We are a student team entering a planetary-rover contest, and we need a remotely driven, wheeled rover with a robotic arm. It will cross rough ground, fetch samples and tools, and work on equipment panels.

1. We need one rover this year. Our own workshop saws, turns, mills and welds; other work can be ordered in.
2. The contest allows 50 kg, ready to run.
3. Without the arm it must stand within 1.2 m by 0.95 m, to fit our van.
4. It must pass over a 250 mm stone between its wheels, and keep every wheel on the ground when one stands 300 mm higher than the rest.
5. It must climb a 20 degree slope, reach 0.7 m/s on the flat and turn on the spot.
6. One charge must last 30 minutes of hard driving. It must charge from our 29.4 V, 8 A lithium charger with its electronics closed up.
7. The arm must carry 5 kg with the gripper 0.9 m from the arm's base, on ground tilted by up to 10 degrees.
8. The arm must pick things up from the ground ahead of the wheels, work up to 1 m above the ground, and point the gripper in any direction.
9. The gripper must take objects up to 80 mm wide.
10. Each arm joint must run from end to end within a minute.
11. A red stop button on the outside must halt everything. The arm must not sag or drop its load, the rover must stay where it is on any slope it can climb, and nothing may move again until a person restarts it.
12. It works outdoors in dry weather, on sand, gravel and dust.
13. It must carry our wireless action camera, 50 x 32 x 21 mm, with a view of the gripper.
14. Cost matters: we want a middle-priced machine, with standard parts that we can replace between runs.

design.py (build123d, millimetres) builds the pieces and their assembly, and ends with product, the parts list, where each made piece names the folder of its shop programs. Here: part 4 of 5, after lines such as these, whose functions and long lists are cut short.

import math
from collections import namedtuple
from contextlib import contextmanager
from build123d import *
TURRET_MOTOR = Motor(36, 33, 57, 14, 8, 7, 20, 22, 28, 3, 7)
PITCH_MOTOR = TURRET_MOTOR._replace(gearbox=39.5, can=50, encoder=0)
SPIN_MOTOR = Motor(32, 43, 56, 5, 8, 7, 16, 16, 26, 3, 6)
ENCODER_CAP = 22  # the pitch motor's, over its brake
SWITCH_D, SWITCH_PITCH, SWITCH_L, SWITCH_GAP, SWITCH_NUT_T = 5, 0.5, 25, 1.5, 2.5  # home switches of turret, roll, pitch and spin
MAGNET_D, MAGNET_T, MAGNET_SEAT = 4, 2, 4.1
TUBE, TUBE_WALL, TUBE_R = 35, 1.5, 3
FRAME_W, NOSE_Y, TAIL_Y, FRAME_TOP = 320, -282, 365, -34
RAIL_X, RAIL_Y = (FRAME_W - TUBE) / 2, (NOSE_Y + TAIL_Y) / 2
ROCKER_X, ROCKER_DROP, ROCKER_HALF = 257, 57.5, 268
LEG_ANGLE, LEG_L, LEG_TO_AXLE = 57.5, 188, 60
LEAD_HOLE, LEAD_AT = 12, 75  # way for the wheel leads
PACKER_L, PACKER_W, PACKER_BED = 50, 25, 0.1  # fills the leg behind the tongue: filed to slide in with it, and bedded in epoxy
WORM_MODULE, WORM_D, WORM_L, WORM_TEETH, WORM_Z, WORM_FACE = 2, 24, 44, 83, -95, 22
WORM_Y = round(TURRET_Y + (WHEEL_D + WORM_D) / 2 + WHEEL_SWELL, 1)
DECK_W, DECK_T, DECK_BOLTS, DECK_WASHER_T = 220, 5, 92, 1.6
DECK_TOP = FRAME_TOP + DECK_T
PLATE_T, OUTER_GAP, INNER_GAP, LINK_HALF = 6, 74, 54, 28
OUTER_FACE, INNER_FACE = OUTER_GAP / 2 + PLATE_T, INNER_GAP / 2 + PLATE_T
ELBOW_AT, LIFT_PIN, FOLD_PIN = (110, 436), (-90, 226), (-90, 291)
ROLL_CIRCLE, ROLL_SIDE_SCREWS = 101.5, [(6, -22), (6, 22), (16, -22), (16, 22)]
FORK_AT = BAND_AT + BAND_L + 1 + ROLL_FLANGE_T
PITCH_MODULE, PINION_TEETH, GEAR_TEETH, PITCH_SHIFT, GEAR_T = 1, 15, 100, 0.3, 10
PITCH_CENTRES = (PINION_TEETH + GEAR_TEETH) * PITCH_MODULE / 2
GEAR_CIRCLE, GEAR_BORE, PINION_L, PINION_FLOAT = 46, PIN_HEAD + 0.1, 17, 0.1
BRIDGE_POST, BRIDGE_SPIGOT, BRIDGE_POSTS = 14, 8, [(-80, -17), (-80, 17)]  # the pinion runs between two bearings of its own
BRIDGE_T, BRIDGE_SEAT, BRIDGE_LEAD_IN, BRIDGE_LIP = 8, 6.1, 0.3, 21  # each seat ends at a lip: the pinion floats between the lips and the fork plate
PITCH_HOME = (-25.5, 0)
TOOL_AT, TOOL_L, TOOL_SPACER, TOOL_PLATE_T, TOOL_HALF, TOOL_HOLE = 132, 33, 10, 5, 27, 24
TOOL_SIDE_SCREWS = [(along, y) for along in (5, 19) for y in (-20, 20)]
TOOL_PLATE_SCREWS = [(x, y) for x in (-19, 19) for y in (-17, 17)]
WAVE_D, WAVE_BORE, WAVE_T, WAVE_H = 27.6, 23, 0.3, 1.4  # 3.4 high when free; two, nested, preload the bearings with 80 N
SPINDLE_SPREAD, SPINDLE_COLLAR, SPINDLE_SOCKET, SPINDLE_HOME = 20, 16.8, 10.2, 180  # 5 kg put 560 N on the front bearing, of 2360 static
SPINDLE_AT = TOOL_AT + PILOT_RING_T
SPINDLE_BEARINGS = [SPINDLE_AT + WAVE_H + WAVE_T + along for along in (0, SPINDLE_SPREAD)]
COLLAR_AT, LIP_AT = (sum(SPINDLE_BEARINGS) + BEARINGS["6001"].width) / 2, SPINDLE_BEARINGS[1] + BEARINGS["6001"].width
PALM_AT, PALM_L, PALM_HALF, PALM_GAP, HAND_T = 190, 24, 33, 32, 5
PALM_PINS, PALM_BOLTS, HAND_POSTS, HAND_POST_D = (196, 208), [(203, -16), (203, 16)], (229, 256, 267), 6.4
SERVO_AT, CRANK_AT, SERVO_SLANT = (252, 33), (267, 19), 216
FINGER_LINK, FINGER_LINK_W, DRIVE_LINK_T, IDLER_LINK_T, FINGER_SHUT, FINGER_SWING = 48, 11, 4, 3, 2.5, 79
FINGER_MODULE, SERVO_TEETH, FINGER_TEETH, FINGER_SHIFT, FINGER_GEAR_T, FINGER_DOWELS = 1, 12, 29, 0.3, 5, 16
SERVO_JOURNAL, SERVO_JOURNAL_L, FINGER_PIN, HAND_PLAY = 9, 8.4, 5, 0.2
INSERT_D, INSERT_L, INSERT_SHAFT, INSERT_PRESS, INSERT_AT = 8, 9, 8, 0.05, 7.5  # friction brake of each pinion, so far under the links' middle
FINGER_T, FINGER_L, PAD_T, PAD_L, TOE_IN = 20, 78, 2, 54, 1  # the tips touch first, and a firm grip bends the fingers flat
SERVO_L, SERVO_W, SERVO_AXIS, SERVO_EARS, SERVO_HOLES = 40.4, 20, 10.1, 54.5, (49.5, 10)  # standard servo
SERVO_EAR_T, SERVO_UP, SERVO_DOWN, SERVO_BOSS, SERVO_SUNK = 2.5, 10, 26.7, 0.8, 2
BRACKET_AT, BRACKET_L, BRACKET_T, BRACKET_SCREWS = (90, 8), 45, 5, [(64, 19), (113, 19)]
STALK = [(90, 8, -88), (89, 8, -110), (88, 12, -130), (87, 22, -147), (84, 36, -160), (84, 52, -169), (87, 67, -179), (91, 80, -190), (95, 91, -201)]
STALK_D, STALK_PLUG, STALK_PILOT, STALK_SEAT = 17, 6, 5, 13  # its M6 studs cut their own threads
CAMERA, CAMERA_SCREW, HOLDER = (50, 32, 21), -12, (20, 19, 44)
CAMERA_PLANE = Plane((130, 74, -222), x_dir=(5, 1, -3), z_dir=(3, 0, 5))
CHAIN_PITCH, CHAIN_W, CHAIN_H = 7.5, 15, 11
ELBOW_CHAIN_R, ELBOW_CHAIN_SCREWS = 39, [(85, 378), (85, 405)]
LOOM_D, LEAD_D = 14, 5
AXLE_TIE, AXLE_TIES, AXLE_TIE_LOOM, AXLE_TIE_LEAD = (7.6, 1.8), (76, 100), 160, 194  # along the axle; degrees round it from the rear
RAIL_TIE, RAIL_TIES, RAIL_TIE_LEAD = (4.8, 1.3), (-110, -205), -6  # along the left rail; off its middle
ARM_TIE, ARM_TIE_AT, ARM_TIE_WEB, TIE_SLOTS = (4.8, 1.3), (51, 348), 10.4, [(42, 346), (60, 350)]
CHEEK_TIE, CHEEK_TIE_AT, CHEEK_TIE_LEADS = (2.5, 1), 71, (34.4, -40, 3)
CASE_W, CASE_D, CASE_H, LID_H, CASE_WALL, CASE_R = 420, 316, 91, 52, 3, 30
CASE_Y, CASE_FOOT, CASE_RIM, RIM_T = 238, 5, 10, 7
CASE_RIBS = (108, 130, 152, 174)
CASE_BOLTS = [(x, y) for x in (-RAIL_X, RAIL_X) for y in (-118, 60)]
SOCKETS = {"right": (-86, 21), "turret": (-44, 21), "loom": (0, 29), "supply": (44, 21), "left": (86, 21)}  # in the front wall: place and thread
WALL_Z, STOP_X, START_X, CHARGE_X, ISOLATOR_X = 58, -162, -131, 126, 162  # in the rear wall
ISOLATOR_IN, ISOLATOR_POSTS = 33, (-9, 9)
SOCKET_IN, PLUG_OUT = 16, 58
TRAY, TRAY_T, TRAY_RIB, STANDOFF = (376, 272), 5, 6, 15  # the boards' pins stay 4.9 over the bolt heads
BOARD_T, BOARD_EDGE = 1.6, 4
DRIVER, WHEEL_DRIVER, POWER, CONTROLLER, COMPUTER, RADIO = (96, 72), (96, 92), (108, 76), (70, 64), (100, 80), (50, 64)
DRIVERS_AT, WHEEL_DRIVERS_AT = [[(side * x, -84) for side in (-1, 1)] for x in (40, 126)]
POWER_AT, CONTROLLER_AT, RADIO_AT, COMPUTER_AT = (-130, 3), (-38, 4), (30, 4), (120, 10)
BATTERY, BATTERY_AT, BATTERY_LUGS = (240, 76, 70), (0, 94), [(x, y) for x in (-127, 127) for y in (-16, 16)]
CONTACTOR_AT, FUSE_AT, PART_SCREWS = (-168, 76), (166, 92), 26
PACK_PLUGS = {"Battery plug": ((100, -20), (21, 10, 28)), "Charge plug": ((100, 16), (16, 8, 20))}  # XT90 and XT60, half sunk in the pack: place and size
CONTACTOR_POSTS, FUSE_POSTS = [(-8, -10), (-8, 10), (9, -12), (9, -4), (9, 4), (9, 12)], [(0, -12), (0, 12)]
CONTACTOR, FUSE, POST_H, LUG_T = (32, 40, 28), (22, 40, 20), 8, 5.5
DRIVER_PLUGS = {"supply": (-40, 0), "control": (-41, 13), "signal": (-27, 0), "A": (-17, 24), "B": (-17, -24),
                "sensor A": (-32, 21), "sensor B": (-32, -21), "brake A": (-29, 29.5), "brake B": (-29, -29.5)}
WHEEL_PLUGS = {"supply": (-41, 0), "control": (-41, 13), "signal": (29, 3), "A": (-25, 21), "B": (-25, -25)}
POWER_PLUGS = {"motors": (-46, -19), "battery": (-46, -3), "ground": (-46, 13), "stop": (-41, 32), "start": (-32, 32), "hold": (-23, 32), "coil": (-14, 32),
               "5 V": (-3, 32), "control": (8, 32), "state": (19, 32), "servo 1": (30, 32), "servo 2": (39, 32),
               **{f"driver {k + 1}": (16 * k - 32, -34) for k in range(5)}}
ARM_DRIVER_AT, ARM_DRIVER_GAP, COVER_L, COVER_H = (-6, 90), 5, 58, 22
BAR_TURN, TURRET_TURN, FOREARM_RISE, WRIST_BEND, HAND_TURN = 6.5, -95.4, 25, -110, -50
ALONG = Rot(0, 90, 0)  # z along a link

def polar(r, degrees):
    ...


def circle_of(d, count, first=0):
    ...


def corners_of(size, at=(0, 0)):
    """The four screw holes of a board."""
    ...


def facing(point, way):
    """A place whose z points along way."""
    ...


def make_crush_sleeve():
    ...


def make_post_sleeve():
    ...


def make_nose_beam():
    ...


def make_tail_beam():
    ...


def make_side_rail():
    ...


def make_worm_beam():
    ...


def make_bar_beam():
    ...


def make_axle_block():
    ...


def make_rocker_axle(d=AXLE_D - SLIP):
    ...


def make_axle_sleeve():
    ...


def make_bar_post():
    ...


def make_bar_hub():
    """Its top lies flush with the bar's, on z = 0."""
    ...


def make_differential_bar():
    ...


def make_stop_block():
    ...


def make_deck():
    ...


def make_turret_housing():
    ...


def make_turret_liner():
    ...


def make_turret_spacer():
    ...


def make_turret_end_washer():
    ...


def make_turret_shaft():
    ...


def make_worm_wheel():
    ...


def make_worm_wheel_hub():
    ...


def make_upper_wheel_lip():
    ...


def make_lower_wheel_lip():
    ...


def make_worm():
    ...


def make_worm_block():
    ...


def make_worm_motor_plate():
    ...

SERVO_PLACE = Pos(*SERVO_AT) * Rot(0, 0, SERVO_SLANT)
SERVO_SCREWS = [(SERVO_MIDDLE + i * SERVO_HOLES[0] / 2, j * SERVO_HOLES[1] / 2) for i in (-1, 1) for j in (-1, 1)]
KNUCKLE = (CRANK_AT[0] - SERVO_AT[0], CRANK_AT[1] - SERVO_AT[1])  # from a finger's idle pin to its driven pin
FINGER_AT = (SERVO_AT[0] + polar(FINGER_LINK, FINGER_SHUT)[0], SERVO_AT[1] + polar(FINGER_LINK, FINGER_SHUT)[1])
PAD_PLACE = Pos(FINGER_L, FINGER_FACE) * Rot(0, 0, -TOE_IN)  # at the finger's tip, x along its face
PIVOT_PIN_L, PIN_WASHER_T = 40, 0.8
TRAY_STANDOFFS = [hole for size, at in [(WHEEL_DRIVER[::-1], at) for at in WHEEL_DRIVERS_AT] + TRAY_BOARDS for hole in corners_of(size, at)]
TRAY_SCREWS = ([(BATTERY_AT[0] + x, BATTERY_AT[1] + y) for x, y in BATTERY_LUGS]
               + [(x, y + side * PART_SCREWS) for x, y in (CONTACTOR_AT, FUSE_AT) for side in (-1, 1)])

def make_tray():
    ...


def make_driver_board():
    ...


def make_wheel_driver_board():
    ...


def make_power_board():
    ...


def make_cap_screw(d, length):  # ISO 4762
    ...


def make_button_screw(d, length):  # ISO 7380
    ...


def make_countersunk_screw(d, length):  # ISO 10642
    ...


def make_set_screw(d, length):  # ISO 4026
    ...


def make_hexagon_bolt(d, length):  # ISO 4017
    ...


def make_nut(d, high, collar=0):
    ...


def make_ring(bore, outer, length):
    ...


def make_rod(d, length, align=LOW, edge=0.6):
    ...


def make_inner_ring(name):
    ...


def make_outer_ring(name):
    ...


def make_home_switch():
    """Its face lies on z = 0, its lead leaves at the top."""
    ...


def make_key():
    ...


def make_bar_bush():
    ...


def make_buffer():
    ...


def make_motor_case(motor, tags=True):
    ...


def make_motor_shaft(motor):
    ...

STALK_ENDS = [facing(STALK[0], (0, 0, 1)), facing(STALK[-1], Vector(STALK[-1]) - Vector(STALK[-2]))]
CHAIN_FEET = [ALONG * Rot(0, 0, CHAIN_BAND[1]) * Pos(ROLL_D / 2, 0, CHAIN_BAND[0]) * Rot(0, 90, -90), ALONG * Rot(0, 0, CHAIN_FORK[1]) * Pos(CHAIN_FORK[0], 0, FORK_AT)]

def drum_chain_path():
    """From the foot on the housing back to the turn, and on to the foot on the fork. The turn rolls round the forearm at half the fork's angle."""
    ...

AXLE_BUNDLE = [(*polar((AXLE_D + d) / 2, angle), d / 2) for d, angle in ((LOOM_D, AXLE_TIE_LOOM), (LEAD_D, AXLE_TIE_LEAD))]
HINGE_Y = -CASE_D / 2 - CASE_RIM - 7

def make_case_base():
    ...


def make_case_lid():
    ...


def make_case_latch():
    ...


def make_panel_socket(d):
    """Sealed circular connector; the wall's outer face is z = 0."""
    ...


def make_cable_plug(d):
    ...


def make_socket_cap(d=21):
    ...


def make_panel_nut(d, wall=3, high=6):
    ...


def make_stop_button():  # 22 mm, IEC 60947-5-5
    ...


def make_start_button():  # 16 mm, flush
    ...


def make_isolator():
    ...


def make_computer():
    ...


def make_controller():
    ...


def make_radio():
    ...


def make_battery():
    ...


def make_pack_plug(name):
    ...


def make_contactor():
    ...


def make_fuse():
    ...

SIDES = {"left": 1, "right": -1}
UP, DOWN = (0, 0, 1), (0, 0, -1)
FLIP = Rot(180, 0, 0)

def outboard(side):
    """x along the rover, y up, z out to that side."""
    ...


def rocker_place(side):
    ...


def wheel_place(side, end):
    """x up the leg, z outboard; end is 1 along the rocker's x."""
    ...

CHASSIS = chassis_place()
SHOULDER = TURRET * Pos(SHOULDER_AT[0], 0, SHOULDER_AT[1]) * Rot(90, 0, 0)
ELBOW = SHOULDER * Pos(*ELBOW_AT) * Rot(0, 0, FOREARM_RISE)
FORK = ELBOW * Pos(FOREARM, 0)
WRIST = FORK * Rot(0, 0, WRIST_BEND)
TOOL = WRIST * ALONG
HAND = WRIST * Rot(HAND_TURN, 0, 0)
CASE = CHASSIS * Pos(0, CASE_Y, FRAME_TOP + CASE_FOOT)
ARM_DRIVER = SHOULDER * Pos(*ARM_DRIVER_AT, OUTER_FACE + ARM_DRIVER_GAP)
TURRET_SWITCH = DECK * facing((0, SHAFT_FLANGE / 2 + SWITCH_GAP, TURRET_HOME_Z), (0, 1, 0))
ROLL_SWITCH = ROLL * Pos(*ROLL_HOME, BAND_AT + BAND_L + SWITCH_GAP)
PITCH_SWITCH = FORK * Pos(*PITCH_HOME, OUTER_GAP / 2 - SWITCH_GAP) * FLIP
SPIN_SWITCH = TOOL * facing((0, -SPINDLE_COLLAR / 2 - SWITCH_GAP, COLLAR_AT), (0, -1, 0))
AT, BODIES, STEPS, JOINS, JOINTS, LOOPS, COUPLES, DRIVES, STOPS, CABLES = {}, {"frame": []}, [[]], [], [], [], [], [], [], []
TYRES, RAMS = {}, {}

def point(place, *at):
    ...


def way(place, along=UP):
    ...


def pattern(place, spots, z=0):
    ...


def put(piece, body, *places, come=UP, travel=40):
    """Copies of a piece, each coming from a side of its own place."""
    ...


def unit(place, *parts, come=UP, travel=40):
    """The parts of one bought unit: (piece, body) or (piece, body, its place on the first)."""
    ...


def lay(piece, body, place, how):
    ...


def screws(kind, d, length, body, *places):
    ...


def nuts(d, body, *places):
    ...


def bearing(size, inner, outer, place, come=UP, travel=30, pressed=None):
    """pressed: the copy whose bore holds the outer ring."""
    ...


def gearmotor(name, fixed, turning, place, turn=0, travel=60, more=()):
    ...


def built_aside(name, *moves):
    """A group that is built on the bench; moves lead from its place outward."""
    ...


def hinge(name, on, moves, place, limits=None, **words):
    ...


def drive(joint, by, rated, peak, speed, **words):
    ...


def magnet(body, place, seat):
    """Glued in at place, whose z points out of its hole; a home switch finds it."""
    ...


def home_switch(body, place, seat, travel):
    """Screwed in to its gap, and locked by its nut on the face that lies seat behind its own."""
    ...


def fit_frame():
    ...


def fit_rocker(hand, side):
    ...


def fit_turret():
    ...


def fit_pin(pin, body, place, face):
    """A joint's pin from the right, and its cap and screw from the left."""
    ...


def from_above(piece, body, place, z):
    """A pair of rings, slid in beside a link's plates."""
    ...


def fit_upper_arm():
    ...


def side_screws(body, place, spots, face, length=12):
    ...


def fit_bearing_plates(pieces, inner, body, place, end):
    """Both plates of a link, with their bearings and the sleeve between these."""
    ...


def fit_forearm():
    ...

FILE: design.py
def fit_wrist():
    fit_bearing_plates(["Left fork plate", "Right fork plate"], "wrist", "fork", FORK, 1)
    side_screws("fork", ELBOW, [(FORK_AT + along, y) for along, y in ROLL_SIDE_SCREWS], INNER_FACE)
    face = FORK * Pos(-PITCH_CENTRES, 0, -INNER_GAP / 2) * FLIP
    turn = -((180 - WRIST_BEND) * GEAR_TEETH / 360 - 0.5) % 1 * 360 / PINION_TEETH - 96
    motor = gearmotor("Pitch", "fork", "pinion", face, turn, 100, [("Pitch motor encoder", "fork")])
    screws("Countersunk", 3, 12, "fork", *pattern(face, circle_of(PITCH_MOTOR.circle, 4, 45), PLATE_T))
    home_switch("fork", PITCH_SWITCH, (OUTER_GAP - INNER_GAP) / 2 - SWITCH_GAP, 15)
    foot = FORK * FLIP * Pos(0, 0, INNER_FACE)
    bridge = foot * Pos(0, 0, PLATE_T + PINION_L)
    with built_aside("pinion", (foot, (0, 0, 30))):  # pressed together on the bench, with ram and anvil on the inner rings
        inner = bearing("6901", "pinion", "fork", foot * Pos(-PITCH_CENTRES, 0), DOWN, pressed=put("Pinion bridge", "fork", foot))
        pinion = put("Wrist pinion", "pinion", face * Pos(0, 0, 2 * PLATE_T) * Rot(0, 0, turn))
        put("Bridge post", "fork", *pattern(foot, BRIDGE_POSTS, BRIDGE_T))
        with built_aside("bridge", (bridge, (0, 0, 20))):
            outer = bearing("6901", "pinion", "fork", bridge * Pos(-PITCH_CENTRES, 0), DOWN, pressed=put("Pinion bridge", "fork", bridge))
    JOINS.extend([rings[0], pinion, "press"] for rings in (inner, outer))
    heads, ends = pattern(bridge, BRIDGE_POSTS, BRIDGE_T), [spot * FLIP for spot in pattern(foot, BRIDGE_POSTS, -PLATE_T)]
    put("Washer M6", "fork", *heads, travel=10)
    for end, (_, y) in zip(ends, BRIDGE_POSTS):
        for piece, z in (("Washer M6", 0), ("Lock nut M6", DECK_WASHER_T)):
            put(piece, "fork", end * Pos(0, 0, z), come=(0, -math.copysign(1, y), 0))
    screws("Cap", 6, 50, "fork", *[spot * Pos(0, 0, DECK_WASHER_T) for spot in heads])

    body, block, plate = "wrist", TOOL * Pos(0, 0, TOOL_AT), TOOL * Pos(0, 0, TOOL_AT - TOOL_PLATE_T)
    spindle = HAND * ALONG * Rot(0, 0, 90) * Pos(0, 0, SPINDLE_AT)
    left = WRIST * Pos(0, 0, -OUTER_FACE) * FLIP
    with built_aside(body, (FORK, (90, 0, 0))):  # its gear slides between the bridges into mesh, along the line of centres
        put("Tool block", body, block)
        put("Tool spacer", body, block, come=DOWN)
        with built_aside("spindle", (TOOL, (0, 0, -100))):
            shaft = put("Tool spindle", "hand", spindle)
            magnet("hand", spindle * facing((*polar(SPINDLE_COLLAR / 2 - 0.2, SPINDLE_HOME), COLLAR_AT - SPINDLE_AT), (*polar(1, SPINDLE_HOME), 0)), shaft)
            for along, come in zip(SPINDLE_BEARINGS, (DOWN, UP)):
                JOINS.append([bearing("6001", "hand", body, TOOL * Pos(0, 0, along), come, 70)[0], shaft, "press"])
        for along in (SPINDLE_AT + WAVE_T, SPINDLE_AT):
            put("Wave washer", body, TOOL * Pos(0, 0, along), come=DOWN, travel=15)
        put("Pilot ring", body, block, come=DOWN, travel=15)
        with built_aside("spin drive", (TOOL, (0, 0, -30))):
            put("Tool motor plate", body, plate)
            spin = gearmotor("Spin", body, "hand", plate, 90 + HAND_TURN)
            screws("Countersunk", 3, 10, body, *pattern(plate, circle_of(SPIN_MOTOR.circle, 4, 45), TOOL_PLATE_T))
        screws("Cap", 4, 40, body, *pattern(block, TOOL_PLATE_SCREWS, TOOL_L))
        home_switch(body, SPIN_SWITCH, TOOL_HALF - SPINDLE_COLLAR / 2 - SWITCH_GAP, 25)
        with built_aside("dowelled cheek", (left, (0, 0, 40))):
            cheek = put("Left wrist cheek", body, WRIST * Pos(0, 0, -OUTER_FACE), come=DOWN)
            JOINS.extend([pin, cheek, "press"] for pin in put("Dowel 4x16", body, *pattern(left, circle_of(GEAR_CIRCLE, 2, 90), -PLATE_T)))
        right = WRIST * Pos(0, 0, OUTER_GAP / 2)
        magnet(body, right * Pos(*PITCH_HOME) * FLIP, put("Right wrist cheek", body, right))
        side_screws(body, WRIST, [(TOOL_AT + along, y) for along, y in TOOL_SIDE_SCREWS], OUTER_FACE)
        gear = put("Wrist gear", body, left)
        screws("Button", 4, 16, body, *pattern(left, circle_of(GEAR_CIRCLE, 4, 45), GEAR_T))
    from_above("Joint washer", body, WRIST, INNER_FACE)
    fit_pin("Joint pin", body, WRIST, OUTER_FACE)
    hinge("pitch", "fork", body, WRIST, (-2, 222))
    hinge("pinion", "fork", "pinion", FORK * Pos(-PITCH_CENTRES, 0))
    hinge("spin", body, "hand", TOOL * Pos(0, 0, COLLAR_AT), (-180, 180))
    COUPLES.append({"follows": "pinion", "drive": "pitch", "ratio": -GEAR_TEETH / PINION_TEETH, "between": [pinion, gear]})
    drive("pitch", motor, 25, 38, 38, brake=True)
    drive("spin", spin, 4, 6, 90)

    put("Camera bracket", body, left)
    screws("Button", 4, 10, body, *pattern(left, [(x, -y) for x, y in BRACKET_SCREWS], BRACKET_T))
    put("Camera stalk", body, WRIST, come=DOWN)
    camera = WRIST * CAMERA_PLANE.location
    with built_aside("camera", (WRIST, tuple(2 * (Vector(STALK[-1]) - Vector(STALK[-2]))))):
        put("Camera mount", body, camera)
        put("Camera", body, camera, come=(0, -1, 0))
        screws("Button", 5, 25, body, camera * facing((CAMERA_SCREW, CAMERA[1] / 2 + HOLDER[1], 0), (0, 1, 0)))


def through_bolts(d, spots):
    grip = PALM_GAP + 2 * HAND_T
    screws("Cap", d, 50, "hand", *pattern(HAND, spots, grip / 2))
    nuts(d, "hand", *[spot * FLIP for spot in pattern(HAND, spots, -grip / 2)])


def fasten_pins(body, pins):
    put("Washer M4", body, *[pin * FLIP for pin in pins], travel=10)
    nuts(4, body, *[pin * FLIP * Pos(0, 0, PIN_WASHER_T) for pin in pins])


def fit_gripper():
    """Each half is a plate with a servo, whose pinion swings one finger on two parallel links."""
    halves, ratio = {"first": HAND, "second": HAND * FLIP}, FINGER_TEETH / SERVO_TEETH
    mesh = math.degrees(math.atan2(-KNUCKLE[1], -KNUCKLE[0]))
    turn = mesh + 180 - 180 / SERVO_TEETH + (mesh - FINGER_SHUT) * ratio
    pivots = [half * Pos(*CRANK_AT, -PALM_GAP / 2 - HAND_T) for half in halves.values()]
    put("Spindle spacer", "hand", TOOL * Pos(0, 0, LIP_AT), travel=60)
    put("Palm", "hand", HAND, come=(1, 0, 0))
    for (name, half), other, pivot in zip(halves.items(), reversed(halves), pivots):
        crank, idler, finger, rotor = f"{name} crank", f"{name} idler", f"{name} finger", f"{name} servo"
        seat = half * Pos(0, 0, PALM_GAP / 2)
        ears = seat * Pos(0, 0, SERVO_SUNK) * SERVO_PLACE
        axle, idle, tip = half * Pos(*CRANK_AT) * Rot(0, 0, FINGER_SHUT), half * Pos(*SERVO_AT) * Rot(0, 0, FINGER_SHUT), half * Pos(*FINGER_AT)
        with built_aside(f"{name} half", (half, (0, 0, 60))):
            plate = put("Gripper plate", "hand", seat)
            brake = unit(halves[other] * Pos(*SERVO_AT, -INSERT_AT), ("Torque insert", "hand"), ("Torque insert shaft", f"{other} servo", Rot(0, 0, turn)))
            JOINS.append([brake[0], plate, "press"])
            servo = unit(ears, ("Servo", "hand"), ("Servo shaft", rotor, Rot(0, 0, turn - SERVO_SLANT)), come=DOWN)
            screws("Button", 3, 12, "hand", *pattern(ears, SERVO_SCREWS, HAND_T - SERVO_SUNK))
            nuts(3, "hand", *[spot * FLIP for spot in pattern(ears, SERVO_SCREWS, -SERVO_EAR_T)])
            pinion = put("Servo pinion", rotor, half * Pos(*SERVO_AT, IDLER_LINK_T / 2 + HAND_PLAY) * Rot(0, 0, turn), come=DOWN)
            put("Pivot pin", "hand", pivot, travel=60)
            with built_aside(crank, (half, (0, 0, -50))):
                link = put("Drive link", crank, axle * Pos(0, 0, -DRIVE_LINK_T / 2))
                JOINS.extend([pin, link, "press"] for pin in put("Dowel 4x8", crank, *pattern(axle, circle_of(FINGER_DOWELS, 2), -DRIVE_LINK_T / 2)))
                gear = put("Finger gear", crank, axle * Pos(0, 0, DRIVE_LINK_T / 2))
            put("Idler link", idler, idle * Pos(0, 0, -IDLER_LINK_T / 2), come=DOWN)
        hinge(finger, "hand", crank, axle, (0, FINGER_SWING))
        hinge(rotor, "hand", rotor, idle)
        hinge(idler, "hand", idler, idle)
        hinge(f"{name} knuckle", crank, finger, tip * Pos(*KNUCKLE))
        LOOPS.append({"between": [idler, finger], "at": point(tip), "axis": way(tip)})
        COUPLES.append({"follows": rotor, "drive": finger, "ratio": -ratio, "between": [pinion, gear]})
        # Held to 1.25 A, the servo gives 3.5 N m. The insert takes 1.2 of it, and the rest presses the pad with 115 N at most.
        # Without power the insert alone keeps 60 N on the pad, where 5 kg need 41.
        drive(finger, servo, 5, 5.5, 62)
    through_bolts(4, [(x, 0) for x in PALM_PINS] + PALM_BOLTS)
    through_bolts(3, [(x, 0) for x in HAND_POSTS])
    fasten_pins("hand", pivots)
    for name, half in halves.items():
        finger, tip = f"{name} finger", half * Pos(*FINGER_AT)
        with built_aside(finger, (half, (40, 10, 0))):
            JOINS.append([put("Finger", finger, tip), put("Finger pad", finger, tip * PAD_PLACE * Pos(-PAD_L / 2, 0) * Rot(90, 0, 0)), "glue"])
        pins = pattern(tip, [(0, 0), KNUCKLE], -FINGER_T / 2)
        put("Finger pin", finger, *pins)
        fasten_pins(finger, pins)


def fit_arm_electrics():
    body, holes = "upper arm", corners_of(DRIVER)
    put("Spacer M3x5", body, *pattern(ARM_DRIVER, holes, -ARM_DRIVER_GAP))
    put("Driver board", body, ARM_DRIVER)
    put("Driver cover", body, ARM_DRIVER * Pos(0, 0, BOARD_T))
    screws("Button", 3, 12, body, *pattern(ARM_DRIVER, [hole for hole in holes if hole[0] < 0], BOARD_T))
    screws("Cap", 3, 16, body, *pattern(ARM_DRIVER, [hole for hole in holes if hole[0] > 0], BOARD_T + 3))
    lay("Elbow chain", body, SHOULDER * Pos(*ELBOW_AT, -OUTER_FACE), "wound")
    screws("Button", 3, 8, body, *[spot * FLIP for spot in pattern(SHOULDER, ELBOW_CHAIN_SCREWS, -OUTER_FACE - 2)])
    lay("Drum chain", "forearm", ELBOW, "wound")
    for owner, foot in zip(("forearm", "fork"), CHAIN_FEET):
        screws("Button", 3, 8, owner, ELBOW * foot * Pos(0, 0, 3))


def fit_ties():
    """They take every pull off the plugs, and keep the leads that cross the turret outside its sweep."""
    ties = [*[("Axle tie", "frame", CHASSIS * outboard(1) * Pos(0, 0, x), "Rocker axle-1") for x in AXLE_TIES],
            *[("Rail tie", "frame", CHASSIS * Pos(RAIL_X, y, FRAME_TOP - TUBE / 2) * Rot(90, 0, 0), "Side rail-2") for y in RAIL_TIES],
            ("Arm tie", "upper arm", SHOULDER * Pos(*ARM_TIE_AT, -OUTER_GAP / 2) * Rot(-90, 0, 0), "Upper arm plate-1"),
            ("Cheek tie", "wrist", WRIST * Plane.YZ.offset(CHEEK_TIE_AT).location, "Left wrist cheek-1")]
    JOINS.extend([lay(piece, body, place, "tied"), holder, "tie"] for piece, body, place, holder in ties)


# ---------------------------------------------------------------- the case

TRAY_TOP = CASE * Pos(0, 0, CASE_WALL + TRAY_T)
BOARDS = CASE * Pos(0, 0, CASE_WALL + STANDOFF)
CASE_DRIVERS, WHEEL_DRIVERS = [[BOARDS * Pos(*at) * Rot(0, 0, 90) for at in row] for row in (DRIVERS_AT, WHEEL_DRIVERS_AT)]
SOCKET_PLACES = {name: CASE * facing((x, -CASE_D / 2, WALL_Z), (0, -1, 0)) for name, (x, _) in SOCKETS.items()}
STOP_PLACE, START_PLACE, CHARGE_PLACE, ISOLATOR_PLACE = [CASE * Plane((x, CASE_D / 2, WALL_Z), x_dir=(1, 0, 0), z_dir=(0, 1, 0)).location for x in (STOP_X, START_X, CHARGE_X, ISOLATOR_X)]
PACK_PLACES = {name: TRAY_TOP * Pos(*BATTERY_AT) * Pos(*at, BATTERY[2]) for name, (at, _) in PACK_PLUGS.items()}

def fit_case():
    body = "frame"
    put("Case foot", body, *pattern(CASE, CASE_BOLTS, -CASE_FOOT))
    base = put("Case", body, CASE)
    with built_aside("tray", (CASE, (0, 0, 120))):
        tray = put("Tray", body, CASE * Pos(0, 0, CASE_WALL))
        JOINS.extend([post, tray, "press"] for post in put("Standoff", body, *pattern(CASE, TRAY_STANDOFFS, CASE_WALL), come=DOWN, travel=15))
    screws("Button", 6, 60, body, *pattern(TRAY_TOP, CASE_BOLTS))
    nuts(6, body, *[spot * FLIP for spot in pattern(CASE, CASE_BOLTS, -CASE_FOOT - TUBE)])
    sockets = [(d, SOCKET_PLACES[name]) for name, (_, d) in SOCKETS.items()]
    for piece, place in [*[(f"Socket {d}", place) for d, place in sockets], ("Socket 21", CHARGE_PLACE), ("Stop button", STOP_PLACE), ("Start button", START_PLACE)]:
        put(piece, body, place, travel=60)
        put(f"{piece} nut", body, place * Pos(0, 0, -CASE_WALL) * FLIP, travel=50)
    for d, place in sockets:
        put(f"Plug {d}", body, place, travel=15)
    put("Socket cap", body, CHARGE_PLACE, travel=15)
    put("Driver board", body, *CASE_DRIVERS)
    put("Wheel driver board", body, *WHEEL_DRIVERS)
    for piece, at in (("Power board", POWER_AT), ("Controller", CONTROLLER_AT), ("Radio", RADIO_AT), ("Computer", COMPUTER_AT)):
        put(piece, body, BOARDS * Pos(*at))
    screws("Button", 3, 6, body, *pattern(BOARDS, TRAY_STANDOFFS, BOARD_T))
    *_, pack = [put(piece, body, TRAY_TOP * Pos(*at), travel=100) for piece, at in (("Contactor", CONTACTOR_AT), ("Fuse", FUSE_AT), ("Battery", BATTERY_AT))]
    screws("Cap", 4, 10, body, *pattern(TRAY_TOP, TRAY_SCREWS, LUG_T))
    put("Isolator", body, ISOLATOR_PLACE, come=DOWN, travel=35)
    put("Isolator nut", body, ISOLATOR_PLACE)
    JOINS.extend([put(piece, body, place, travel=20), pack, "press"] for piece, place in PACK_PLACES.items())
    seam = CASE * Pos(0, 0, CASE_H)
    lid = put("Case lid", body, seam)
    for side in (0, 180):
        place = seam * Pos(0, HINGE_Y) * Rot(0, 0, side) * Pos(CASE_RIBS[0] - 10, 0) * ALONG
        JOINS.append([put("Hinge pin", body, place, travel=90), base, "press"])
        latch = put("Case latch", body, seam * Rot(0, 0, side) * Pos(CASE_W / 2, 0) * Rot(90, 0, 0), come=(1, 0, 0))
        JOINS.extend([latch, half, "clamp"] for half in (base, lid))


fit_frame()
fit_case()
fit_turret()
for hand, side in SIDES.items():
    fit_rocker(hand, side)
fit_upper_arm()
fit_forearm()
fit_wrist()
fit_gripper()
fit_arm_electrics()
fit_ties()


# ---------------------------------------------------------------- cables

RED, DARK, WRAP, ORANGE, VIOLET, RIBBON = "red plastic", "black rubber", "white plastic", "#d9541e plastic", "#39409c plastic", "grey plastic"


def on(body, place, *spots):
    return [(body, (place * Pos(*spot)).position) for spot in spots]


def plug(body, board, at, aside=0, high=24):
    """Up from a board's plug."""
    return on(body, board, *[(at[0], at[1] + aside, z) for z in (BOARD_T, high)])


def post(at, size, spot):
    return on("frame", TRAY_TOP * Pos(*at), *[(*spot, size[2] + POST_H + z) for z in (0, 6)])


def to_socket(name):
    """Inside the case, to the back of a socket."""
    return on("frame", SOCKET_PLACES[name], (0, 0, -SOCKET_IN - 10), (0, 0, -SOCKET_IN))


def from_plug(name):
    """Outside the case, from the back of its plug."""
    return on("frame", SOCKET_PLACES[name], (0, 0, PLUG_OUT), (0, 0, PLUG_OUT + 9))


def switch_lead(body, place):
    return on(body, place, (0, 0, SWITCH_L + 3), (0, 0, SWITCH_L + 9))


def headings(stops):
    steps = [(there - here).normalized() for (_, here), (_, there) in zip(stops, stops[1:])]
    return [(before + after).normalized() for before, after in zip(steps[:1] + steps, steps + steps[-1:])]


def beside(stops, x, y=0):
    """The same way, a little to one side: a cable's place in its bundle."""
    moved, across = [], Vector(way(CHASSIS, (1, 0, 0)))
    for (body, here), heading in zip(stops, headings(stops)):
        across = (across - heading * across.dot(heading)).normalized()
        moved.append((body, here + across * x + heading.cross(across) * y))
    return moved


def cable(d, finish, *legs):
    stops = [stop for leg in legs for stop in leg]
    CABLES.append({"d": d, "finish": finish, "through": [[body, [round(v, 2) for v in here], [round(v, 3) for v in heading]] for (body, here), heading in zip(stops, headings(stops))]})


def inside(*spots):
    return on("frame", CASE, *spots)


def coiled(stops, radius, turns):
    """A spiral cord along the stops, with so many turns from each to the next."""
    middle = [(body, here + (there - here) * k / (4 * turns)) for (_, here), (body, there) in zip(stops, stops[1:]) for k in range(4 * turns)]
    sides = [beside(middle, *polar(radius, 90 * k)) for k in range(4)]
    return [sides[k % 4][k] for k in range(len(middle))]


def power_plug(name, aside=0, high=24):
    return plug("frame", BOARDS * Pos(*POWER_AT) * Pos(aside, 0), POWER_PLUGS[name], high=high)


def header(x, y):
    """Up from a pin of the controller."""
    return on("frame", BOARDS * Pos(*CONTROLLER_AT), (x, y, BOARD_T + 9), (x, y, 24))


def pack_plug(name, aside):
    top = PACK_PLUGS[name][1][2] / 2
    return on("frame", PACK_PLACES[name], (aside, 0, top), (aside, 0, top + 6))


def wire_case():
    drivers = sorted([(at, place, plugs) for row, places, plugs in ((DRIVERS_AT, CASE_DRIVERS, DRIVER_PLUGS), (WHEEL_DRIVERS_AT, WHEEL_DRIVERS, WHEEL_PLUGS))
                      for at, place in zip(row, places)], key=lambda driver: driver[0])
    live, fused = [post(FUSE_AT, FUSE, spot) for spot in FUSE_POSTS]
    switched, unswitched = [on("frame", ISOLATOR_PLACE, (x, 0, 3 - ISOLATOR_IN - POST_H)) for x in ISOLATOR_POSTS]
    out, feed, *small = [post(CONTACTOR_AT, CONTACTOR, spot) for spot in CONTACTOR_POSTS]
    cable(6, RED, pack_plug("Battery plug", 5.5), inside((124, 76, 118), (152, 79, 106), (165, 80, 74)), live[::-1])
    cable(6, RED, fused, unswitched)
    cable(6, RED, switched, inside((152, 116, 80), (141, 92, 94), (132, 60, 90), (104, 45, 86), (-110, 44, 86), (-156, 62, 92), (-174, 82, 74)), feed[::-1])
    cable(6, RED, out, inside((-178, 56, 72), (-184, 14, 86), (-178, -12, 68)), power_plug("motors", high=30)[::-1])
    cable(3, RED, feed, inside((-186, 78, 64), (-194, 36, 70), (-182, 4, 62)), power_plug("battery", high=30)[::-1])
    cable(6, DARK, pack_plug("Battery plug", -5.5), inside((74, 73, 118), (-104, 64, 116), (-146, 36, 108), (-170, 20, 76)), power_plug("ground", high=30)[::-1])
    for k, side in enumerate((-1, 1)):
        cable(1.6, (DARK, RED)[k], small[k], inside((-154 + side, 58 + 4 * k, 60), (-146 + side, 44, 56)), power_plug("coil", side * 1.25)[::-1])
        cable(1.6, "yellow plastic", small[2 + k], inside((-158 + side, 70, 68 + 3 * k), (-154 + side, 44, 62)), power_plug("hold", side * 1.25)[::-1])
        cable(1.6, "yellow plastic", on("frame", STOP_PLACE, (side * 4, 0, -47), (side * 4, 0, -54)), inside((-165 + side, 84, 62), (-169 + side, 48, 60)), power_plug("stop", side * 1.25)[::-1])
        cable(1.6, "yellow plastic", on("frame", START_PLACE, (side * 2, 0, -33), (side * 2, 0, -42)), inside((-138 + side, 84, 70), (-158 + side, 46, 70)), power_plug("start", side * 1.25)[::-1])
        cable(3, (DARK, RED)[k], on("frame", CHARGE_PLACE, (side * 3.6, 0, -SOCKET_IN), (side * 3.6, 0, -SOCKET_IN - 6)),
              inside((CHARGE_X + 4 + side * 3.6, 122, 76), (122 + side * 3.6, 112, 104 + side * 3), (108 + side * 2, 110, 108 + side * 3)), pack_plug("Charge plug", -side * 3.6)[::-1])
        for n, ((x, _), driver, plugs) in enumerate(drivers):
            cable(3, (DARK, RED)[k], power_plug(f"driver {n + 1}", side * 2.5), beside(inside((x - 25 - 15 * n, -52, 72 + 5 * n), (x - 5, -104, 72 + 5 * n)), side * 2),
                  plug("frame", driver, plugs["supply"], side * 3.6, 34)[::-1])
        for board, spot in ((COMPUTER_AT, (-42, 30)), (RADIO_AT, (-21, 12)), (CONTROLLER_AT, (-22, 18))):
            end = plug("frame", BOARDS * Pos(*board) * Pos(side * 1.5, 0), spot)
            cable(1.8, (DARK, RED)[k], power_plug("5 V", side * 2.5), inside((-116, 40 + side, 60), (board[0] + spot[0] - 12, 38 + side, 58)), end[::-1])
    cable(3, RIBBON, power_plug("state"), inside((-98, 33, 52), (-68, 31, 52)), header(-20, 27)[::-1])
    start = power_plug("control") + inside((-124, 16, 62), (-130, -90, 60))
    for n, ((x, y), driver, plugs) in enumerate(drivers):
        cable(1.2, RIBBON, header(10 * n - 20, -27), inside((CONTROLLER_AT[0] + 10 * n - 20, -40, 52), (x, y + plugs["signal"][0] + 12, 52)), plug("frame", driver, plugs["signal"])[::-1])
        cable(2.4, "yellow plastic", start, plug("frame", driver, plugs["control"], high=18)[::-1])  # looped on from driver to driver
        start = plug("frame", driver, plugs["control"], high=18) + inside((x - 2, -133, 42), (x + 54, -133, 42))
    cable(3, DARK, on("frame", BOARDS * Pos(*CONTROLLER_AT), (31, 0, 5.6), (31, 0, 22)), inside((10, -4, 56), (80, -16, 56)), on("frame", BOARDS * Pos(*COMPUTER_AT), (-24, -31, 28), (-24, -31, 15.6)))
    cable(3, VIOLET, on("frame", BOARDS * Pos(*RADIO_AT), (0, -23, 14.6), (0, -23, 30)), inside((48, -24, 64), (100, -24, 64)), on("frame", BOARDS * Pos(*COMPUTER_AT), (-4, -31, 32), (-4, -31, 16.6)))


def wire_wheels():
    """Each core is drawn in from the plug's end before the packer is bedded, and ends in a 4.8 mm push-on receptacle on its motor's tag."""
    for (hand, side), driver in zip(SIDES.items(), reversed(WHEEL_DRIVERS)):
        body, place = f"{hand} rocker", CHASSIS * rocker_place(side)
        for end in (-1, 1):
            back, wheel = end == side, CHASSIS * wheel_place(side, end)
            free = [(120, -2, 38), (160, 18, 36), (190, 46, 12), (198, 64, -24)] if back else [(122, -8, 30), (168, -22, 24), (196, -44, -2), (200, -60, -32)]
            tube = [(end * (LEAD_AT + x), -ROCKER_DROP, z) for x, z in ((0, -34), (0, -15), (14, 0), (ROCKER_HALF - LEAD_AT - 20, -4))]
            run = on("frame", CHASSIS, *[(side * x, y, z) for x, y, z in [(96, 0, 28 + 6 * back), *free]]) + on(body, place, *tube) + on(body, wheel, (LEG_TO_AXLE + LEG_L - 20, 0, -86))
            for pole, finish in ((-1, DARK), (1, RED)):
                seat = (pole * 2, 4 * back - 2)
                cable(2.6, finish, plug("frame", driver, WHEEL_PLUGS["A" if back else "B"], pole * 2.5, 30), beside(inside((side * 93, -116, 62)) + to_socket(hand), *seat))
                foot = on(body, wheel, *[(x, pole * (PACKER_W / 2 + 1.75), z) for x, z in ((150, -88), (125, -88), (LEG_TO_AXLE, -88), (22, -89), (2, -82))])
                cable(2.6, finish, beside(from_plug(hand), *seat), beside(run, pole * 1.4), foot)


def along_axle(bundle):
    return on("frame", CHASSIS, *[(x, *bundle[:2]) for x in AXLE_TIES])


def wire_turret():
    driver, socket = CASE_DRIVERS[0], "turret"
    cable(LEAD_D, DARK, plug("frame", driver, DRIVER_PLUGS["A"], high=22), inside((-56, -112, 56)), beside(to_socket(socket), -3))
    cable(LEAD_D, DARK, plug("frame", driver, DRIVER_PLUGS["B"], high=22), inside((-28, -112, 56)), beside(to_socket(socket), 3))
    under = on("frame", CHASSIS, (-44, -10, 24), (-28, -28, -6), (20, -32, -60), (110, -30, -96), (181, -40, -98), (204, -62, -96), (195, WORM_Y, WORM_Z), (178, WORM_Y, WORM_Z))
    cable(LEAD_D, DARK, beside(from_plug(socket), -3), under)
    # The switch's lead drops to the deck, and is glued down there, 37 under the turntable.
    deck = on("frame", CHASSIS, (-46, -12, 28), (-36, -34, -4), (-22, -54, DECK_TOP + 3.5), (-10, -72, DECK_TOP + 3.5), (-1, -88, -8))
    cable(3, RIBBON, beside(from_plug(socket), 0, 4), deck, switch_lead("frame", TURRET_SWITCH)[::-1])
    # The lift actuator's lead is tied to the axle and the left rail. Its hank is a spiral cord, which draws itself back as the turret returns:
    # 500 long from the last tie to the gear case, of which 170 degrees take 380. It stands over the frame's corner, outside the turret's sweep
    rail = on("frame", CHASSIS, (115, -28, -12), (130, -62, -28), *[(RAIL_X + RAIL_TIE_LEAD, y, FRAME_TOP + LEAD_D / 2) for y in (RAIL_TIES[0] + 12, *RAIL_TIES, RAIL_TIES[1] - 12)])
    hank = coiled(on("frame", CHASSIS, (148, -236, -12), (112, -270, 42)), 17, 3)
    cable(LEAD_D, DARK, beside(from_plug(socket), 3), on("frame", CHASSIS, (-32, -12, 20), (2, -18, 2), (42, -13, -4)), along_axle(AXLE_BUNDLE[1]), rail, hank,
          on("turret", CHASSIS, (82, -262, 62), (46, -243, 86)), on("lift case", RAMS["lift"], (44, -36, -32), (44, -36, -20)))


# Between its ties on the axle and on the upper arm the loom is 730 long, and hangs in a bight outside the left rail; turret and shoulder take 680 at most.
LOOM = (from_plug("loom") + on("frame", CHASSIS, (12, -14, 26), (42, -21, 13)) + along_axle(AXLE_BUNDLE[0])
        + on("frame", CHASSIS, (128, -31, 6), (158, -54, -10), (184, -90, -46), (192, -134, -66), (192, -182, -60), (186, -216, -20), (178, -224, 30), (150, -216, 95))
        + on("upper arm", CHASSIS, (109, -192, 174), (75, -173, 250)) + on("upper arm", SHOULDER, (50, 276, -60)))
ELBOW_LOOP = (on("upper arm", SHOULDER, *[(ARM_TIE_AT[0], ARM_TIE_AT[1] + y, -OUTER_FACE - LOOM_D / 2) for y in (-6, 6)], (30, 396, -70), (8, 430, -96), (3, 487, -132))
              + on("forearm", SHOULDER, (29, 542, -142), (84, 576, -118), (144, 564, -82)) + on("forearm", ELBOW, (103, 76, -62)))
LOOM_SEATS, TAPE_AT, TAPE_W = [(0, 0), *circle_of(9.4, 7)], 12, 19


def trunk(seat, top=False):
    return beside(LOOM + (ELBOW_LOOP if top else []), *LOOM_SEATS[seat])


def to_loom(d, finish, seat, *legs):
    cable(d, finish, *legs, beside(to_socket("loom"), *LOOM_SEATS[seat]))


def wire_upper_arm():
    body = "upper arm"
    cable(LOOM_D, WRAP, LOOM, ELBOW_LOOP, on("forearm", ELBOW, (96, 52, -47), (76, 42, -42)))  # spiral wrap round the cables below
    (owner, here), heading = LOOM[TAPE_AT], headings(LOOM)[TAPE_AT]
    cable(16, DARK, [(owner, here + heading * side * TAPE_W / 2) for side in (-1, 1)])  # tape where two lengths of wrap meet

    # supply, stop circuit and signals for the driver on the upper arm, which runs the elbow and the wrist's pitch
    cable(4, RED, power_plug("driver 5"), inside((-84, -44, 66), (26, -112, 66)), to_socket("supply"))
    to_loom(2.4, "yellow plastic", 7, plug("frame", CASE_DRIVERS[1], DRIVER_PLUGS["control"], high=22), inside((14, -120, 54)))
    to_loom(4, VIOLET, 2, header(20, -27), inside((-12, -44, 58), (-2, -116, 58)))
    front = on(body, SHOULDER, (84, 180, 44), (30, 150, 72), (-14, 124, 92))
    spare = on(body, SHOULDER, (46, 322, -58), (58, 326, -70), (68, 296, -73), (91, 240, -73), (101, 186, -62), (104, 166, -24), (98, 172, 16))
    cable(4, RED, from_plug("supply"), on("frame", CHASSIS, (52, -6, 22)), trunk(1)[4:], spare, beside(front, -2.5), plug(body, ARM_DRIVER, DRIVER_PLUGS["supply"], high=32)[::-1])
    hank = on(body, SHOULDER, (44, 312, -58), (30, 322, -52), (24, 296, -48), (46, 230, -48), (60, 150, -50), (64, 100, -52), (58, 76, -54), (46, 70, -56), (44, 86, -56),
              (56, 104, -57), (50, 132, -56), (28, 146, -54), (14, 132, -54), (34, 110, -58), (64, 106, -62), (88, 126, -46), (104, 152, -20), (100, 166, 16))
    cable(3, DARK, trunk(7), hank, beside(front, 0, 3.5), plug(body, ARM_DRIVER, DRIVER_PLUGS["control"], high=22)[::-1])
    spare = on(body, SHOULDER, (40, 326, -58), (18, 350, -52), (-15, 335, -54), (-14, 285, -54), (-22, 232, -52), (2, 214, -49), (40, 248, -49), (70, 284, -48), (94, 274, -26), (98, 220, 0))
    cable(4, VIOLET, trunk(2), spare, beside(front, 2.5), plug(body, ARM_DRIVER, DRIVER_PLUGS["signal"], high=26)[::-1])
    wrapped = on(body, SHOULDER, (-72, 372, 40), (-60, 338, 58), (0, 310, 60), (36, 280, 56))
    cable(10, WRAP, wrapped)
    cable(4, DARK, on("fold case", RAMS["fold"], (46, -18, 20), (52, -18, 30)), wrapped, on(body, SHOULDER, (22, 200, 54), (-10, 146, 70), (-22, 120, 82)),
          plug(body, ARM_DRIVER, DRIVER_PLUGS["A"], high=20)[::-1])

    # The pitch motor's lead crosses the roll in a free loop and a spiral cord: 850 long, of which 150 degrees take 400.
    loop = on("forearm", ELBOW, (54, -14, 72), (110, -72, 60), (146, -92, 85), (183, -77, 134)) + on("fork", ELBOW, (226, -7, 126), (250, 28, 92))
    cord = coiled(on("fork", ELBOW, (238, 24, 68), (248, 0, 72), (262, -28, 72), (290, -48, 70)), 6.5, 4)
    cap = FORK * Pos(-PITCH_CENTRES, 0, PITCH_MOTOR.gearbox + PITCH_MOTOR.can + ENCODER_CAP - INNER_GAP / 2)
    cable(4, DARK, plug(body, ARM_DRIVER, DRIVER_PLUGS["B"]), on(body, SHOULDER, (-40, 76, 98), (-52, 130, 92), (-10, 230, 54), (34, 320, 50), (20, 356, 62), (-32, 376, 75), (0, 440, 72)),
          on("forearm", SHOULDER, (69, 472, 62)), loop, cord, on("fork", cap, (18, -44, 4), (6, -20, 18), (0, -6, 10), (0, -6, 0)))
    cable(3, RIBBON, switch_lead("fork", PITCH_SWITCH), on("fork", FORK, (-31, 12, -5), (-46, 30, 6), (-56, 35, 30)), on("fork", cap, (0, 23, -28), (0, 21, -2), (0, 13, 8), (0, 6, 0)))

    # each lead's sensor and brake cores branch off to plugs of their own
    for owner, driver, brakes in (("frame", CASE_DRIVERS[0], ""), ("frame", CASE_DRIVERS[1], "A"), (body, ARM_DRIVER, "B")):
        for kind, channel in [("sensor", "A"), ("sensor", "B"), *[("brake", channel) for channel in brakes]]:
            (x, y), socket = DRIVER_PLUGS[channel], DRIVER_PLUGS[f"{kind} {channel}"]
            cable(2, RIBBON, on(owner, driver, (x - 1, y, 15), (x - 7, (y + socket[1]) / 2, 22)), plug(owner, driver, socket, high=15)[::-1])


def across_roll(x, y):
    """From the elbow's loop through the drum's chain, whose turn rolls along as the fork turns."""
    path = drum_chain_path()
    fixed = on("forearm", ELBOW, (138, 68, -58), (176, 66, -58), (197, 38, -58), *path[:len(path) // 2])
    return beside(fixed + on("fork", ELBOW, *path[len(path) // 2:-1], (218, 18, -63), (222, 40, -59)), x, y)


def across_pitch(z):
    """Over the fork in a bow that is longest with the hand bent down."""
    return on("fork", ELBOW * Pos(0, 0, z), (252, 72, -52), (296, 78, -56), (342, 76, -40)) + on("wrist", WRIST * Pos(0, 0, z), (-56, 32, -20), (-24, 58, -14))


def across_spin(x, first, last):
    """A loose turn round the spindle, which the hand's half turn each way winds from 30 down to 18 of radius or lets out."""
    return [on("wrist" if k < 5 else "hand", WRIST, (x + 0.6 * k, *polar(30, first + (last - first) * k / 8)))[0] for k in range(9)]


def wire_wrist():
    driver = CASE_DRIVERS[1]
    to_loom(4, DARK, 3, plug("frame", driver, DRIVER_PLUGS["A"], high=22), inside((8, -112, 54)))
    guide = on("upper arm", SHOULDER * Pos(*ELBOW_AT, -OUTER_FACE - CHAIN_W / 2), (-50, -110, -4), (-ELBOW_CHAIN_R, -76, 0), (-ELBOW_CHAIN_R, -38, 0),
               *[(*polar(ELBOW_CHAIN_R, angle), 0) for angle in range(180, -1, -30)])
    cable(4, DARK, trunk(3), guide, on("forearm", ELBOW, (48, -36, -54), (70, -28, -52), (74, 4, -46), (62, 38, -40), (44, 48, -18), (34, 36, 0), (33, 19, 0)))
    cable(3, RIBBON, trunk(0, True), across_roll(-0.8, 2.4), on("fork", ELBOW, (238, 56, -44), (250, 55, -14)), switch_lead("fork", ROLL_SWITCH)[::-1])
    to_loom(3, RIBBON, 0, plug("frame", driver, DRIVER_PLUGS["sensor A"], 4, 30), inside((8, -120, 60)))

    to_loom(4, DARK, 4, plug("frame", driver, DRIVER_PLUGS["B"], high=22), inside((48, -104, 58), (12, -114, 60)))
    cable(4, DARK, trunk(4, True), across_roll(-1.9, -0.6), across_pitch(0), on("wrist", WRIST, (10, 52, -8), (24, 32, 0), (25.5, 14, 0)))
    cable(3, RIBBON, switch_lead("wrist", SPIN_SWITCH), on("wrist", WRIST, (136, -52, 0), (116, -40, 0), (96, -21, 0), (44, -19, 0), (28, -20, 0), (25.5, -14, 0)))

    hands = [across_spin(173, -25, 325) + on("hand", HAND, (196, 56, 20), (236, 72, 30), (268, 62, 38)),
             across_spin(181, -45, -275) + on("hand", HAND, (204, -28, 33), (250, -13, 31), (284, -8, 28), (301, -4, 18), (301, -4, -18), (293, -18, -31), (282, -44, -39))]
    for n, (side, half, hand) in enumerate(zip((-1, 1), (HAND, HAND * FLIP), hands)):
        down = on("wrist", WRIST * Pos(0, 0, -1.5 * side), (26, 50, -28), *[(CHEEK_TIE_AT + x, *CHEEK_TIE_LEADS[:2]) for x in (-10, 10)], (130, 37, -36), (164, 38, -22))
        run = trunk(5 + n, True) + across_roll(1.7, 1.7 * side) + across_pitch(-4 * side) + down + hand
        for core, finish in ((-1, DARK), (0, RED), (1, ORANGE)):
            if finish == ORANGE:
                start = header(21 + 2.5 * n, 27) + inside((-10 + 2 * n, 10, 66))
            else:
                start = power_plug(f"servo {n + 1}", 2.5 * core + 1.25) + inside((-84 + 2 * core + 4 * n, 14, 70))
            cable(1.4, finish, start, beside(beside(inside((-2, -112, 68)) + to_socket("loom"), *LOOM_SEATS[5 + n]), *polar(0.85, 120 * core)))
            servo = on("hand", half * Pos(0, 0, PALM_GAP / 2 + SERVO_SUNK) * SERVO_PLACE, *[(-SERVO_AXIS - x, 1.4 * core, 22) for x in (8, 0)])
            cable(1.4, finish, beside(run, *polar(0.85, 120 * core)), servo)


wire_case()
wire_wheels()
wire_turret()
wire_upper_arm()
wire_wrist()


# ---------------------------------------------------------------- the product

ALUMINIUM, MILD_STEEL, C45, STAINLESS, ZINC = "aluminium 6061-T6", "mild steel S235", "steel C45", "stainless steel 303", "zinc steel"
ALLOY_STEEL, GEAR_STEEL = "alloy steel 42CrMo4", "case-hardening steel 16MnCr5"  # the first is bought quenched and tempered
ACETAL, NYLON, PRINTED = "acetal (POM)", "PA6", "PA12"
BLUE, BLACK, GREY_PAINT, GREEN, CREAM, GREY = "#16305c paint", "#1b1b1d paint", "#74777c paint", "#3f4a26 plastic", "#d9c9a0 plastic", "#8d9299 plastic"
RAISED_WHEEL, SHOW_RUN = "right front wheel", 500
STANDARDS = {"Cap": "ISO4762", "Button": "ISO7380", "Countersunk": "ISO10642", "Set": "ISO4026", "Hexagon": "ISO4017"}
ROD_END, THIN_BEARING = "rod end DIN ISO 12240-4 K, female M6", "thin section bearing 50 x 65 x 7, radial, clearance C3, 6.1 kN"
ROLLER_BEARING = "crossed roller bearing 50 x 80 x 13, split outer ring, 20.9 kN"
ACTUATOR = "linear actuator 24 V 4 A, 2500 N, 8 mm/s, stroke 100, self-locking, with end switches and potentiometer"
SERVO = "standard servo 12 V 2.5 A, 7 N m at stall, 270 degrees, steel gears, 25T spline"
TORQUE_INSERT = "constant-torque friction insert 1.2 N m, knurled body 8 x 9, serrated shaft 5.9"
CONNECTORS = {21: ("4 poles of 30 A or 15 of 5 A", 12), 29: ("42 poles of 5 A", 24)}
GEARMOTORS = {
    "Wheel": "planetary gear motor 42 mm, 24 V 7.5 A, 60 rpm, 15 N m, keyed shaft",
    "Turret": "planetary gear motor 36 mm, 24 V 2 A, 110 rpm, 2 N m, with encoder",
    "Roll": "planetary gear motor 42 mm, 24 V 2.8 A, 60 rpm, 5 N m, with power-off brake and encoder",
    "Pitch": "planetary gear motor 36 mm, 24 V 1.6 A, 43 rpm, 4 N m, with power-off brake and encoder",
    "Spin": "planetary gear motor 32 mm, 24 V 0.7 A, 15 rpm, 4 N m, with encoder",
}


def made(folder, material, finish):
    return {"folder": folder, "material": material, "finish": finish}


def bought(name, material, finish, grams, threads=None, **words):
    return {"bought": name, "material": material, "finish": finish, "grams": grams, **({"threads": threads} if threads else {}), **words}


def thread(male, d, pitch, start, end):
    return [{"male": male, "d": d, "pitch": pitch, "from": [0, 0, start], "to": [0, 0, end]}]


def stalk_threads():
    return [{"male": True, "d": STALK_PLUG, "pitch": -1, "from": point(end), "to": point(end, 0, 0, STALK_SEAT)} for end in STALK_ENDS]


def connectors():
    pieces = {}
    for d, (poles, grams) in CONNECTORS.items():
        name = f"sealed circular connector {d} mm, keyed, {poles}"
        pieces[f"Socket {d}"] = bought(f"{name}, panel socket", NYLON, "black plastic", grams, thread(True, d, 1, 0, -11) + thread(True, d, 1, 3, 13))
        pieces[f"Socket {d} nut"] = bought(f"locknut M{d} x 1, nylon", NYLON, "black plastic", 3, thread(False, d, 1, 0, 6))
        pieces[f"Plug {d}"] = bought(f"{name}, cable plug", NYLON, "black plastic", 2 * grams, thread(False, d, 1, 4, 13))
    return pieces


def standard_screws():
    kinds = [name.split(" screw M") for name in AT if " screw M" in name]
    return {f"{kind} screw M{size}": {"bought": f"{STANDARDS[kind]} M{size}", "finish": ZINC if kind in ("Button", "Hexagon") else "blackened steel"} for kind, size in kinds}


def copies(name, piece):
    return [place * piece for place in AT[name]]


if __name__ == "__main__":
    assembly = Compound(children=[
        *copies("Side rail", make_side_rail()),  # Side rail
        *copies("Nose beam", make_nose_beam()),  # Nose beam
        *copies("Tail beam", make_tail_beam()),  # Tail beam
        *copies("Worm beam", make_worm_beam()),  # Worm beam
        *copies("Bar beam", make_bar_beam()),  # Bar beam
        *copies("Crush sleeve", make_crush_sleeve()),  # Crush sleeve
        *copies("Post sleeve", make_post_sleeve()),  # Post sleeve
        *copies("Axle block", make_axle_block()),  # Axle block
        *copies("Button screw M6x45", make_button_screw(6, 45)),  # Button screw M6x45
        *copies("Rocker axle", make_rocker_axle()),  # Rocker axle
        *copies("Set screw M6x10", make_set_screw(6, 10)),  # Set screw M6x10
        *copies("Axle sleeve", make_axle_sleeve()),  # Axle sleeve
        *copies("Button screw M8x90", make_button_screw(8, 90)),  # Button screw M8x90
        *copies("Bar post", make_bar_post()),  # Bar post
        *copies("Differential bar", make_differential_bar()),  # Differential bar
        *copies("Bar hub", make_bar_hub()),  # Bar hub
        *copies("Cap screw M5x12", make_cap_screw(5, 12)),  # Cap screw M5x12
        *copies("Bar bush", make_bar_bush()),  # Bar bush
        *copies("Large washer M8x24", make_ring(8.4, 24, 2)),  # Large washer M8x24
        *copies("Lock nut M8", make_nut(8, 6.8, 2.4)),  # Lock nut M8
        *copies("Stop block", make_stop_block()),  # Stop block
        *copies("Buffer", make_buffer()),  # Buffer
        *copies("Case foot", make_ring(6.6, 20, CASE_FOOT)),  # Case foot
        *copies("Case", make_case_base()),  # Case
        *copies("Tray", make_tray()),  # Tray
        *copies("Standoff", make_ring(3, 4.2, STANDOFF)),  # Standoff
        *copies("Button screw M6x60", make_button_screw(6, 60)),  # Button screw M6x60
        *copies("Lock nut M6", make_nut(6, 5.2, 1.8)),  # Lock nut M6
        *copies("Socket 21", make_panel_socket(21)),  # Socket 21
        *copies("Socket 21 nut", make_panel_nut(21)),  # Socket 21 nut
        *copies("Plug 21", make_cable_plug(21)),  # Plug 21
        *copies("Socket 29", make_panel_socket(29)),  # Socket 29
        *copies("Socket 29 nut", make_panel_nut(29)),  # Socket 29 nut
        *copies("Plug 29", make_cable_plug(29)),  # Plug 29
        *copies("Stop button", make_stop_button()),  # Stop button
        *copies("Stop button nut", make_panel_nut(22)),  # Stop button nut
        *copies("Start button", make_start_button()),  # Start button
        *copies("Start button nut", make_panel_nut(16, 1.5, 3)),  # Start button nut
        *copies("Socket cap", make_socket_cap()),  # Socket cap
        *copies("Isolator", make_isolator()),  # Isolator
        *copies("Isolator nut", make_panel_nut(22)),  # Isolator nut
        *copies("Driver board", make_driver_board()),  # Driver board
        *copies("Wheel driver board", make_wheel_driver_board()),  # Wheel driver board
        *copies("Power board", make_power_board()),  # Power board
        *copies("Controller", make_controller()),  # Controller
        *copies("Radio", make_radio()),  # Radio
        *copies("Computer", make_computer()),  # Computer
        *copies("Button screw M3x6", make_button_screw(3, 6)),  # Button screw M3x6
        *copies("Contactor", make_contactor()),  # Contactor
        *copies("Fuse", make_fuse()),  # Fuse
        *copies("Battery", make_battery()),  # Battery
        *copies("Cap screw M4x10", make_cap_screw(4, 10)),  # Cap screw M4x10
        *copies("Battery plug", make_pack_plug("Battery plug")),  # Battery plug
        *copies("Charge plug", make_pack_plug("Charge plug")),  # Charge plug
        *copies("Case lid", make_case_lid()),  # Case lid
        *copies("Hinge pin", make_rod(4, 80)),  # Hinge pin
        *copies("Case latch", make_case_latch()),  # Case latch
        *copies("Deck", make_deck()),  # Deck
        *copies("Button screw M6x50", make_button_screw(6, 50)),  # Button screw M6x50
        *copies("Large washer M6x18", make_ring(6.4, 18, DECK_WASHER_T)),  # Large washer M6x18
        *copies("Turret housing", make_turret_housing()),  # Turret housing

        *copies("Washer M6", make_ring(6.4, 12, DECK_WASHER_T)),  # Washer M6
        *copies("Cap screw M6x35", make_cap_screw(6, 35)),  # Cap screw M6x35
        *copies("Turret liner", make_turret_liner()),  # Turret liner
        *copies("Turret spacer", make_turret_spacer()),  # Turret spacer
        *copies("Countersunk screw M6x25", make_countersunk_screw(6, 25)),  # Countersunk screw M6x25
        *copies("Bearing 6005 inner ring", make_inner_ring("6005")),  # Bearing 6005 inner ring
        *copies("Bearing 6005 outer ring", make_outer_ring("6005")),  # Bearing 6005 outer ring
        *copies("Turret shaft", make_turret_shaft()),  # Turret shaft
        *copies("Magnet", make_rod(MAGNET_D, MAGNET_T, edge=0.2)),  # Magnet
        *copies("Home switch", make_home_switch()),  # Home switch
        *copies("Switch nut", make_panel_nut(SWITCH_D, 1, SWITCH_NUT_T)),  # Switch nut
        *copies("Shim ring", make_ring(25, 35, 1)),  # Shim ring
        *copies("Key", make_key()),  # Key
        *copies("Worm wheel", make_worm_wheel()),  # Worm wheel
        *copies("Worm wheel hub", make_worm_wheel_hub()),  # Worm wheel hub
        *copies("Countersunk screw M5x16", make_countersunk_screw(5, 16)),  # Countersunk screw M5x16
        *copies("Upper wheel lip", make_upper_wheel_lip()),  # Upper wheel lip
        *copies("Button screw M4x12", make_button_screw(4, 12)),  # Button screw M4x12
        *copies("Lower wheel lip", make_lower_wheel_lip()),  # Lower wheel lip
        *copies("Turret end washer", make_turret_end_washer()),  # Turret end washer
        *copies("Hexagon screw M8x20", make_hexagon_bolt(8, 20)),  # Hexagon screw M8x20
        *copies("Worm", make_worm()),  # Worm
        *copies("Bearing 6902 inner ring", make_inner_ring("6902")),  # Bearing 6902 inner ring
        *copies("Bearing 6902 outer ring", make_outer_ring("6902")),  # Bearing 6902 outer ring
        *copies("Worm block", make_worm_block()),  # Worm block
        *copies("Worm motor plate", make_worm_motor_plate()),  # Worm motor plate
        *copies("Turret motor", make_motor_case(TURRET_MOTOR)),  # Turret motor
        *copies("Turret motor shaft", make_motor_shaft(TURRET_MOTOR)),  # Turret motor shaft
        *copies("Countersunk screw M3x10", make_countersunk_screw(3, 10)),  # Countersunk screw M3x10
        *copies("Cap screw M3x10", make_cap_screw(3, 10)),  # Cap screw M3x10
        *copies("Set screw M4x4", make_set_screw(4, 4)),  # Set screw M4x4
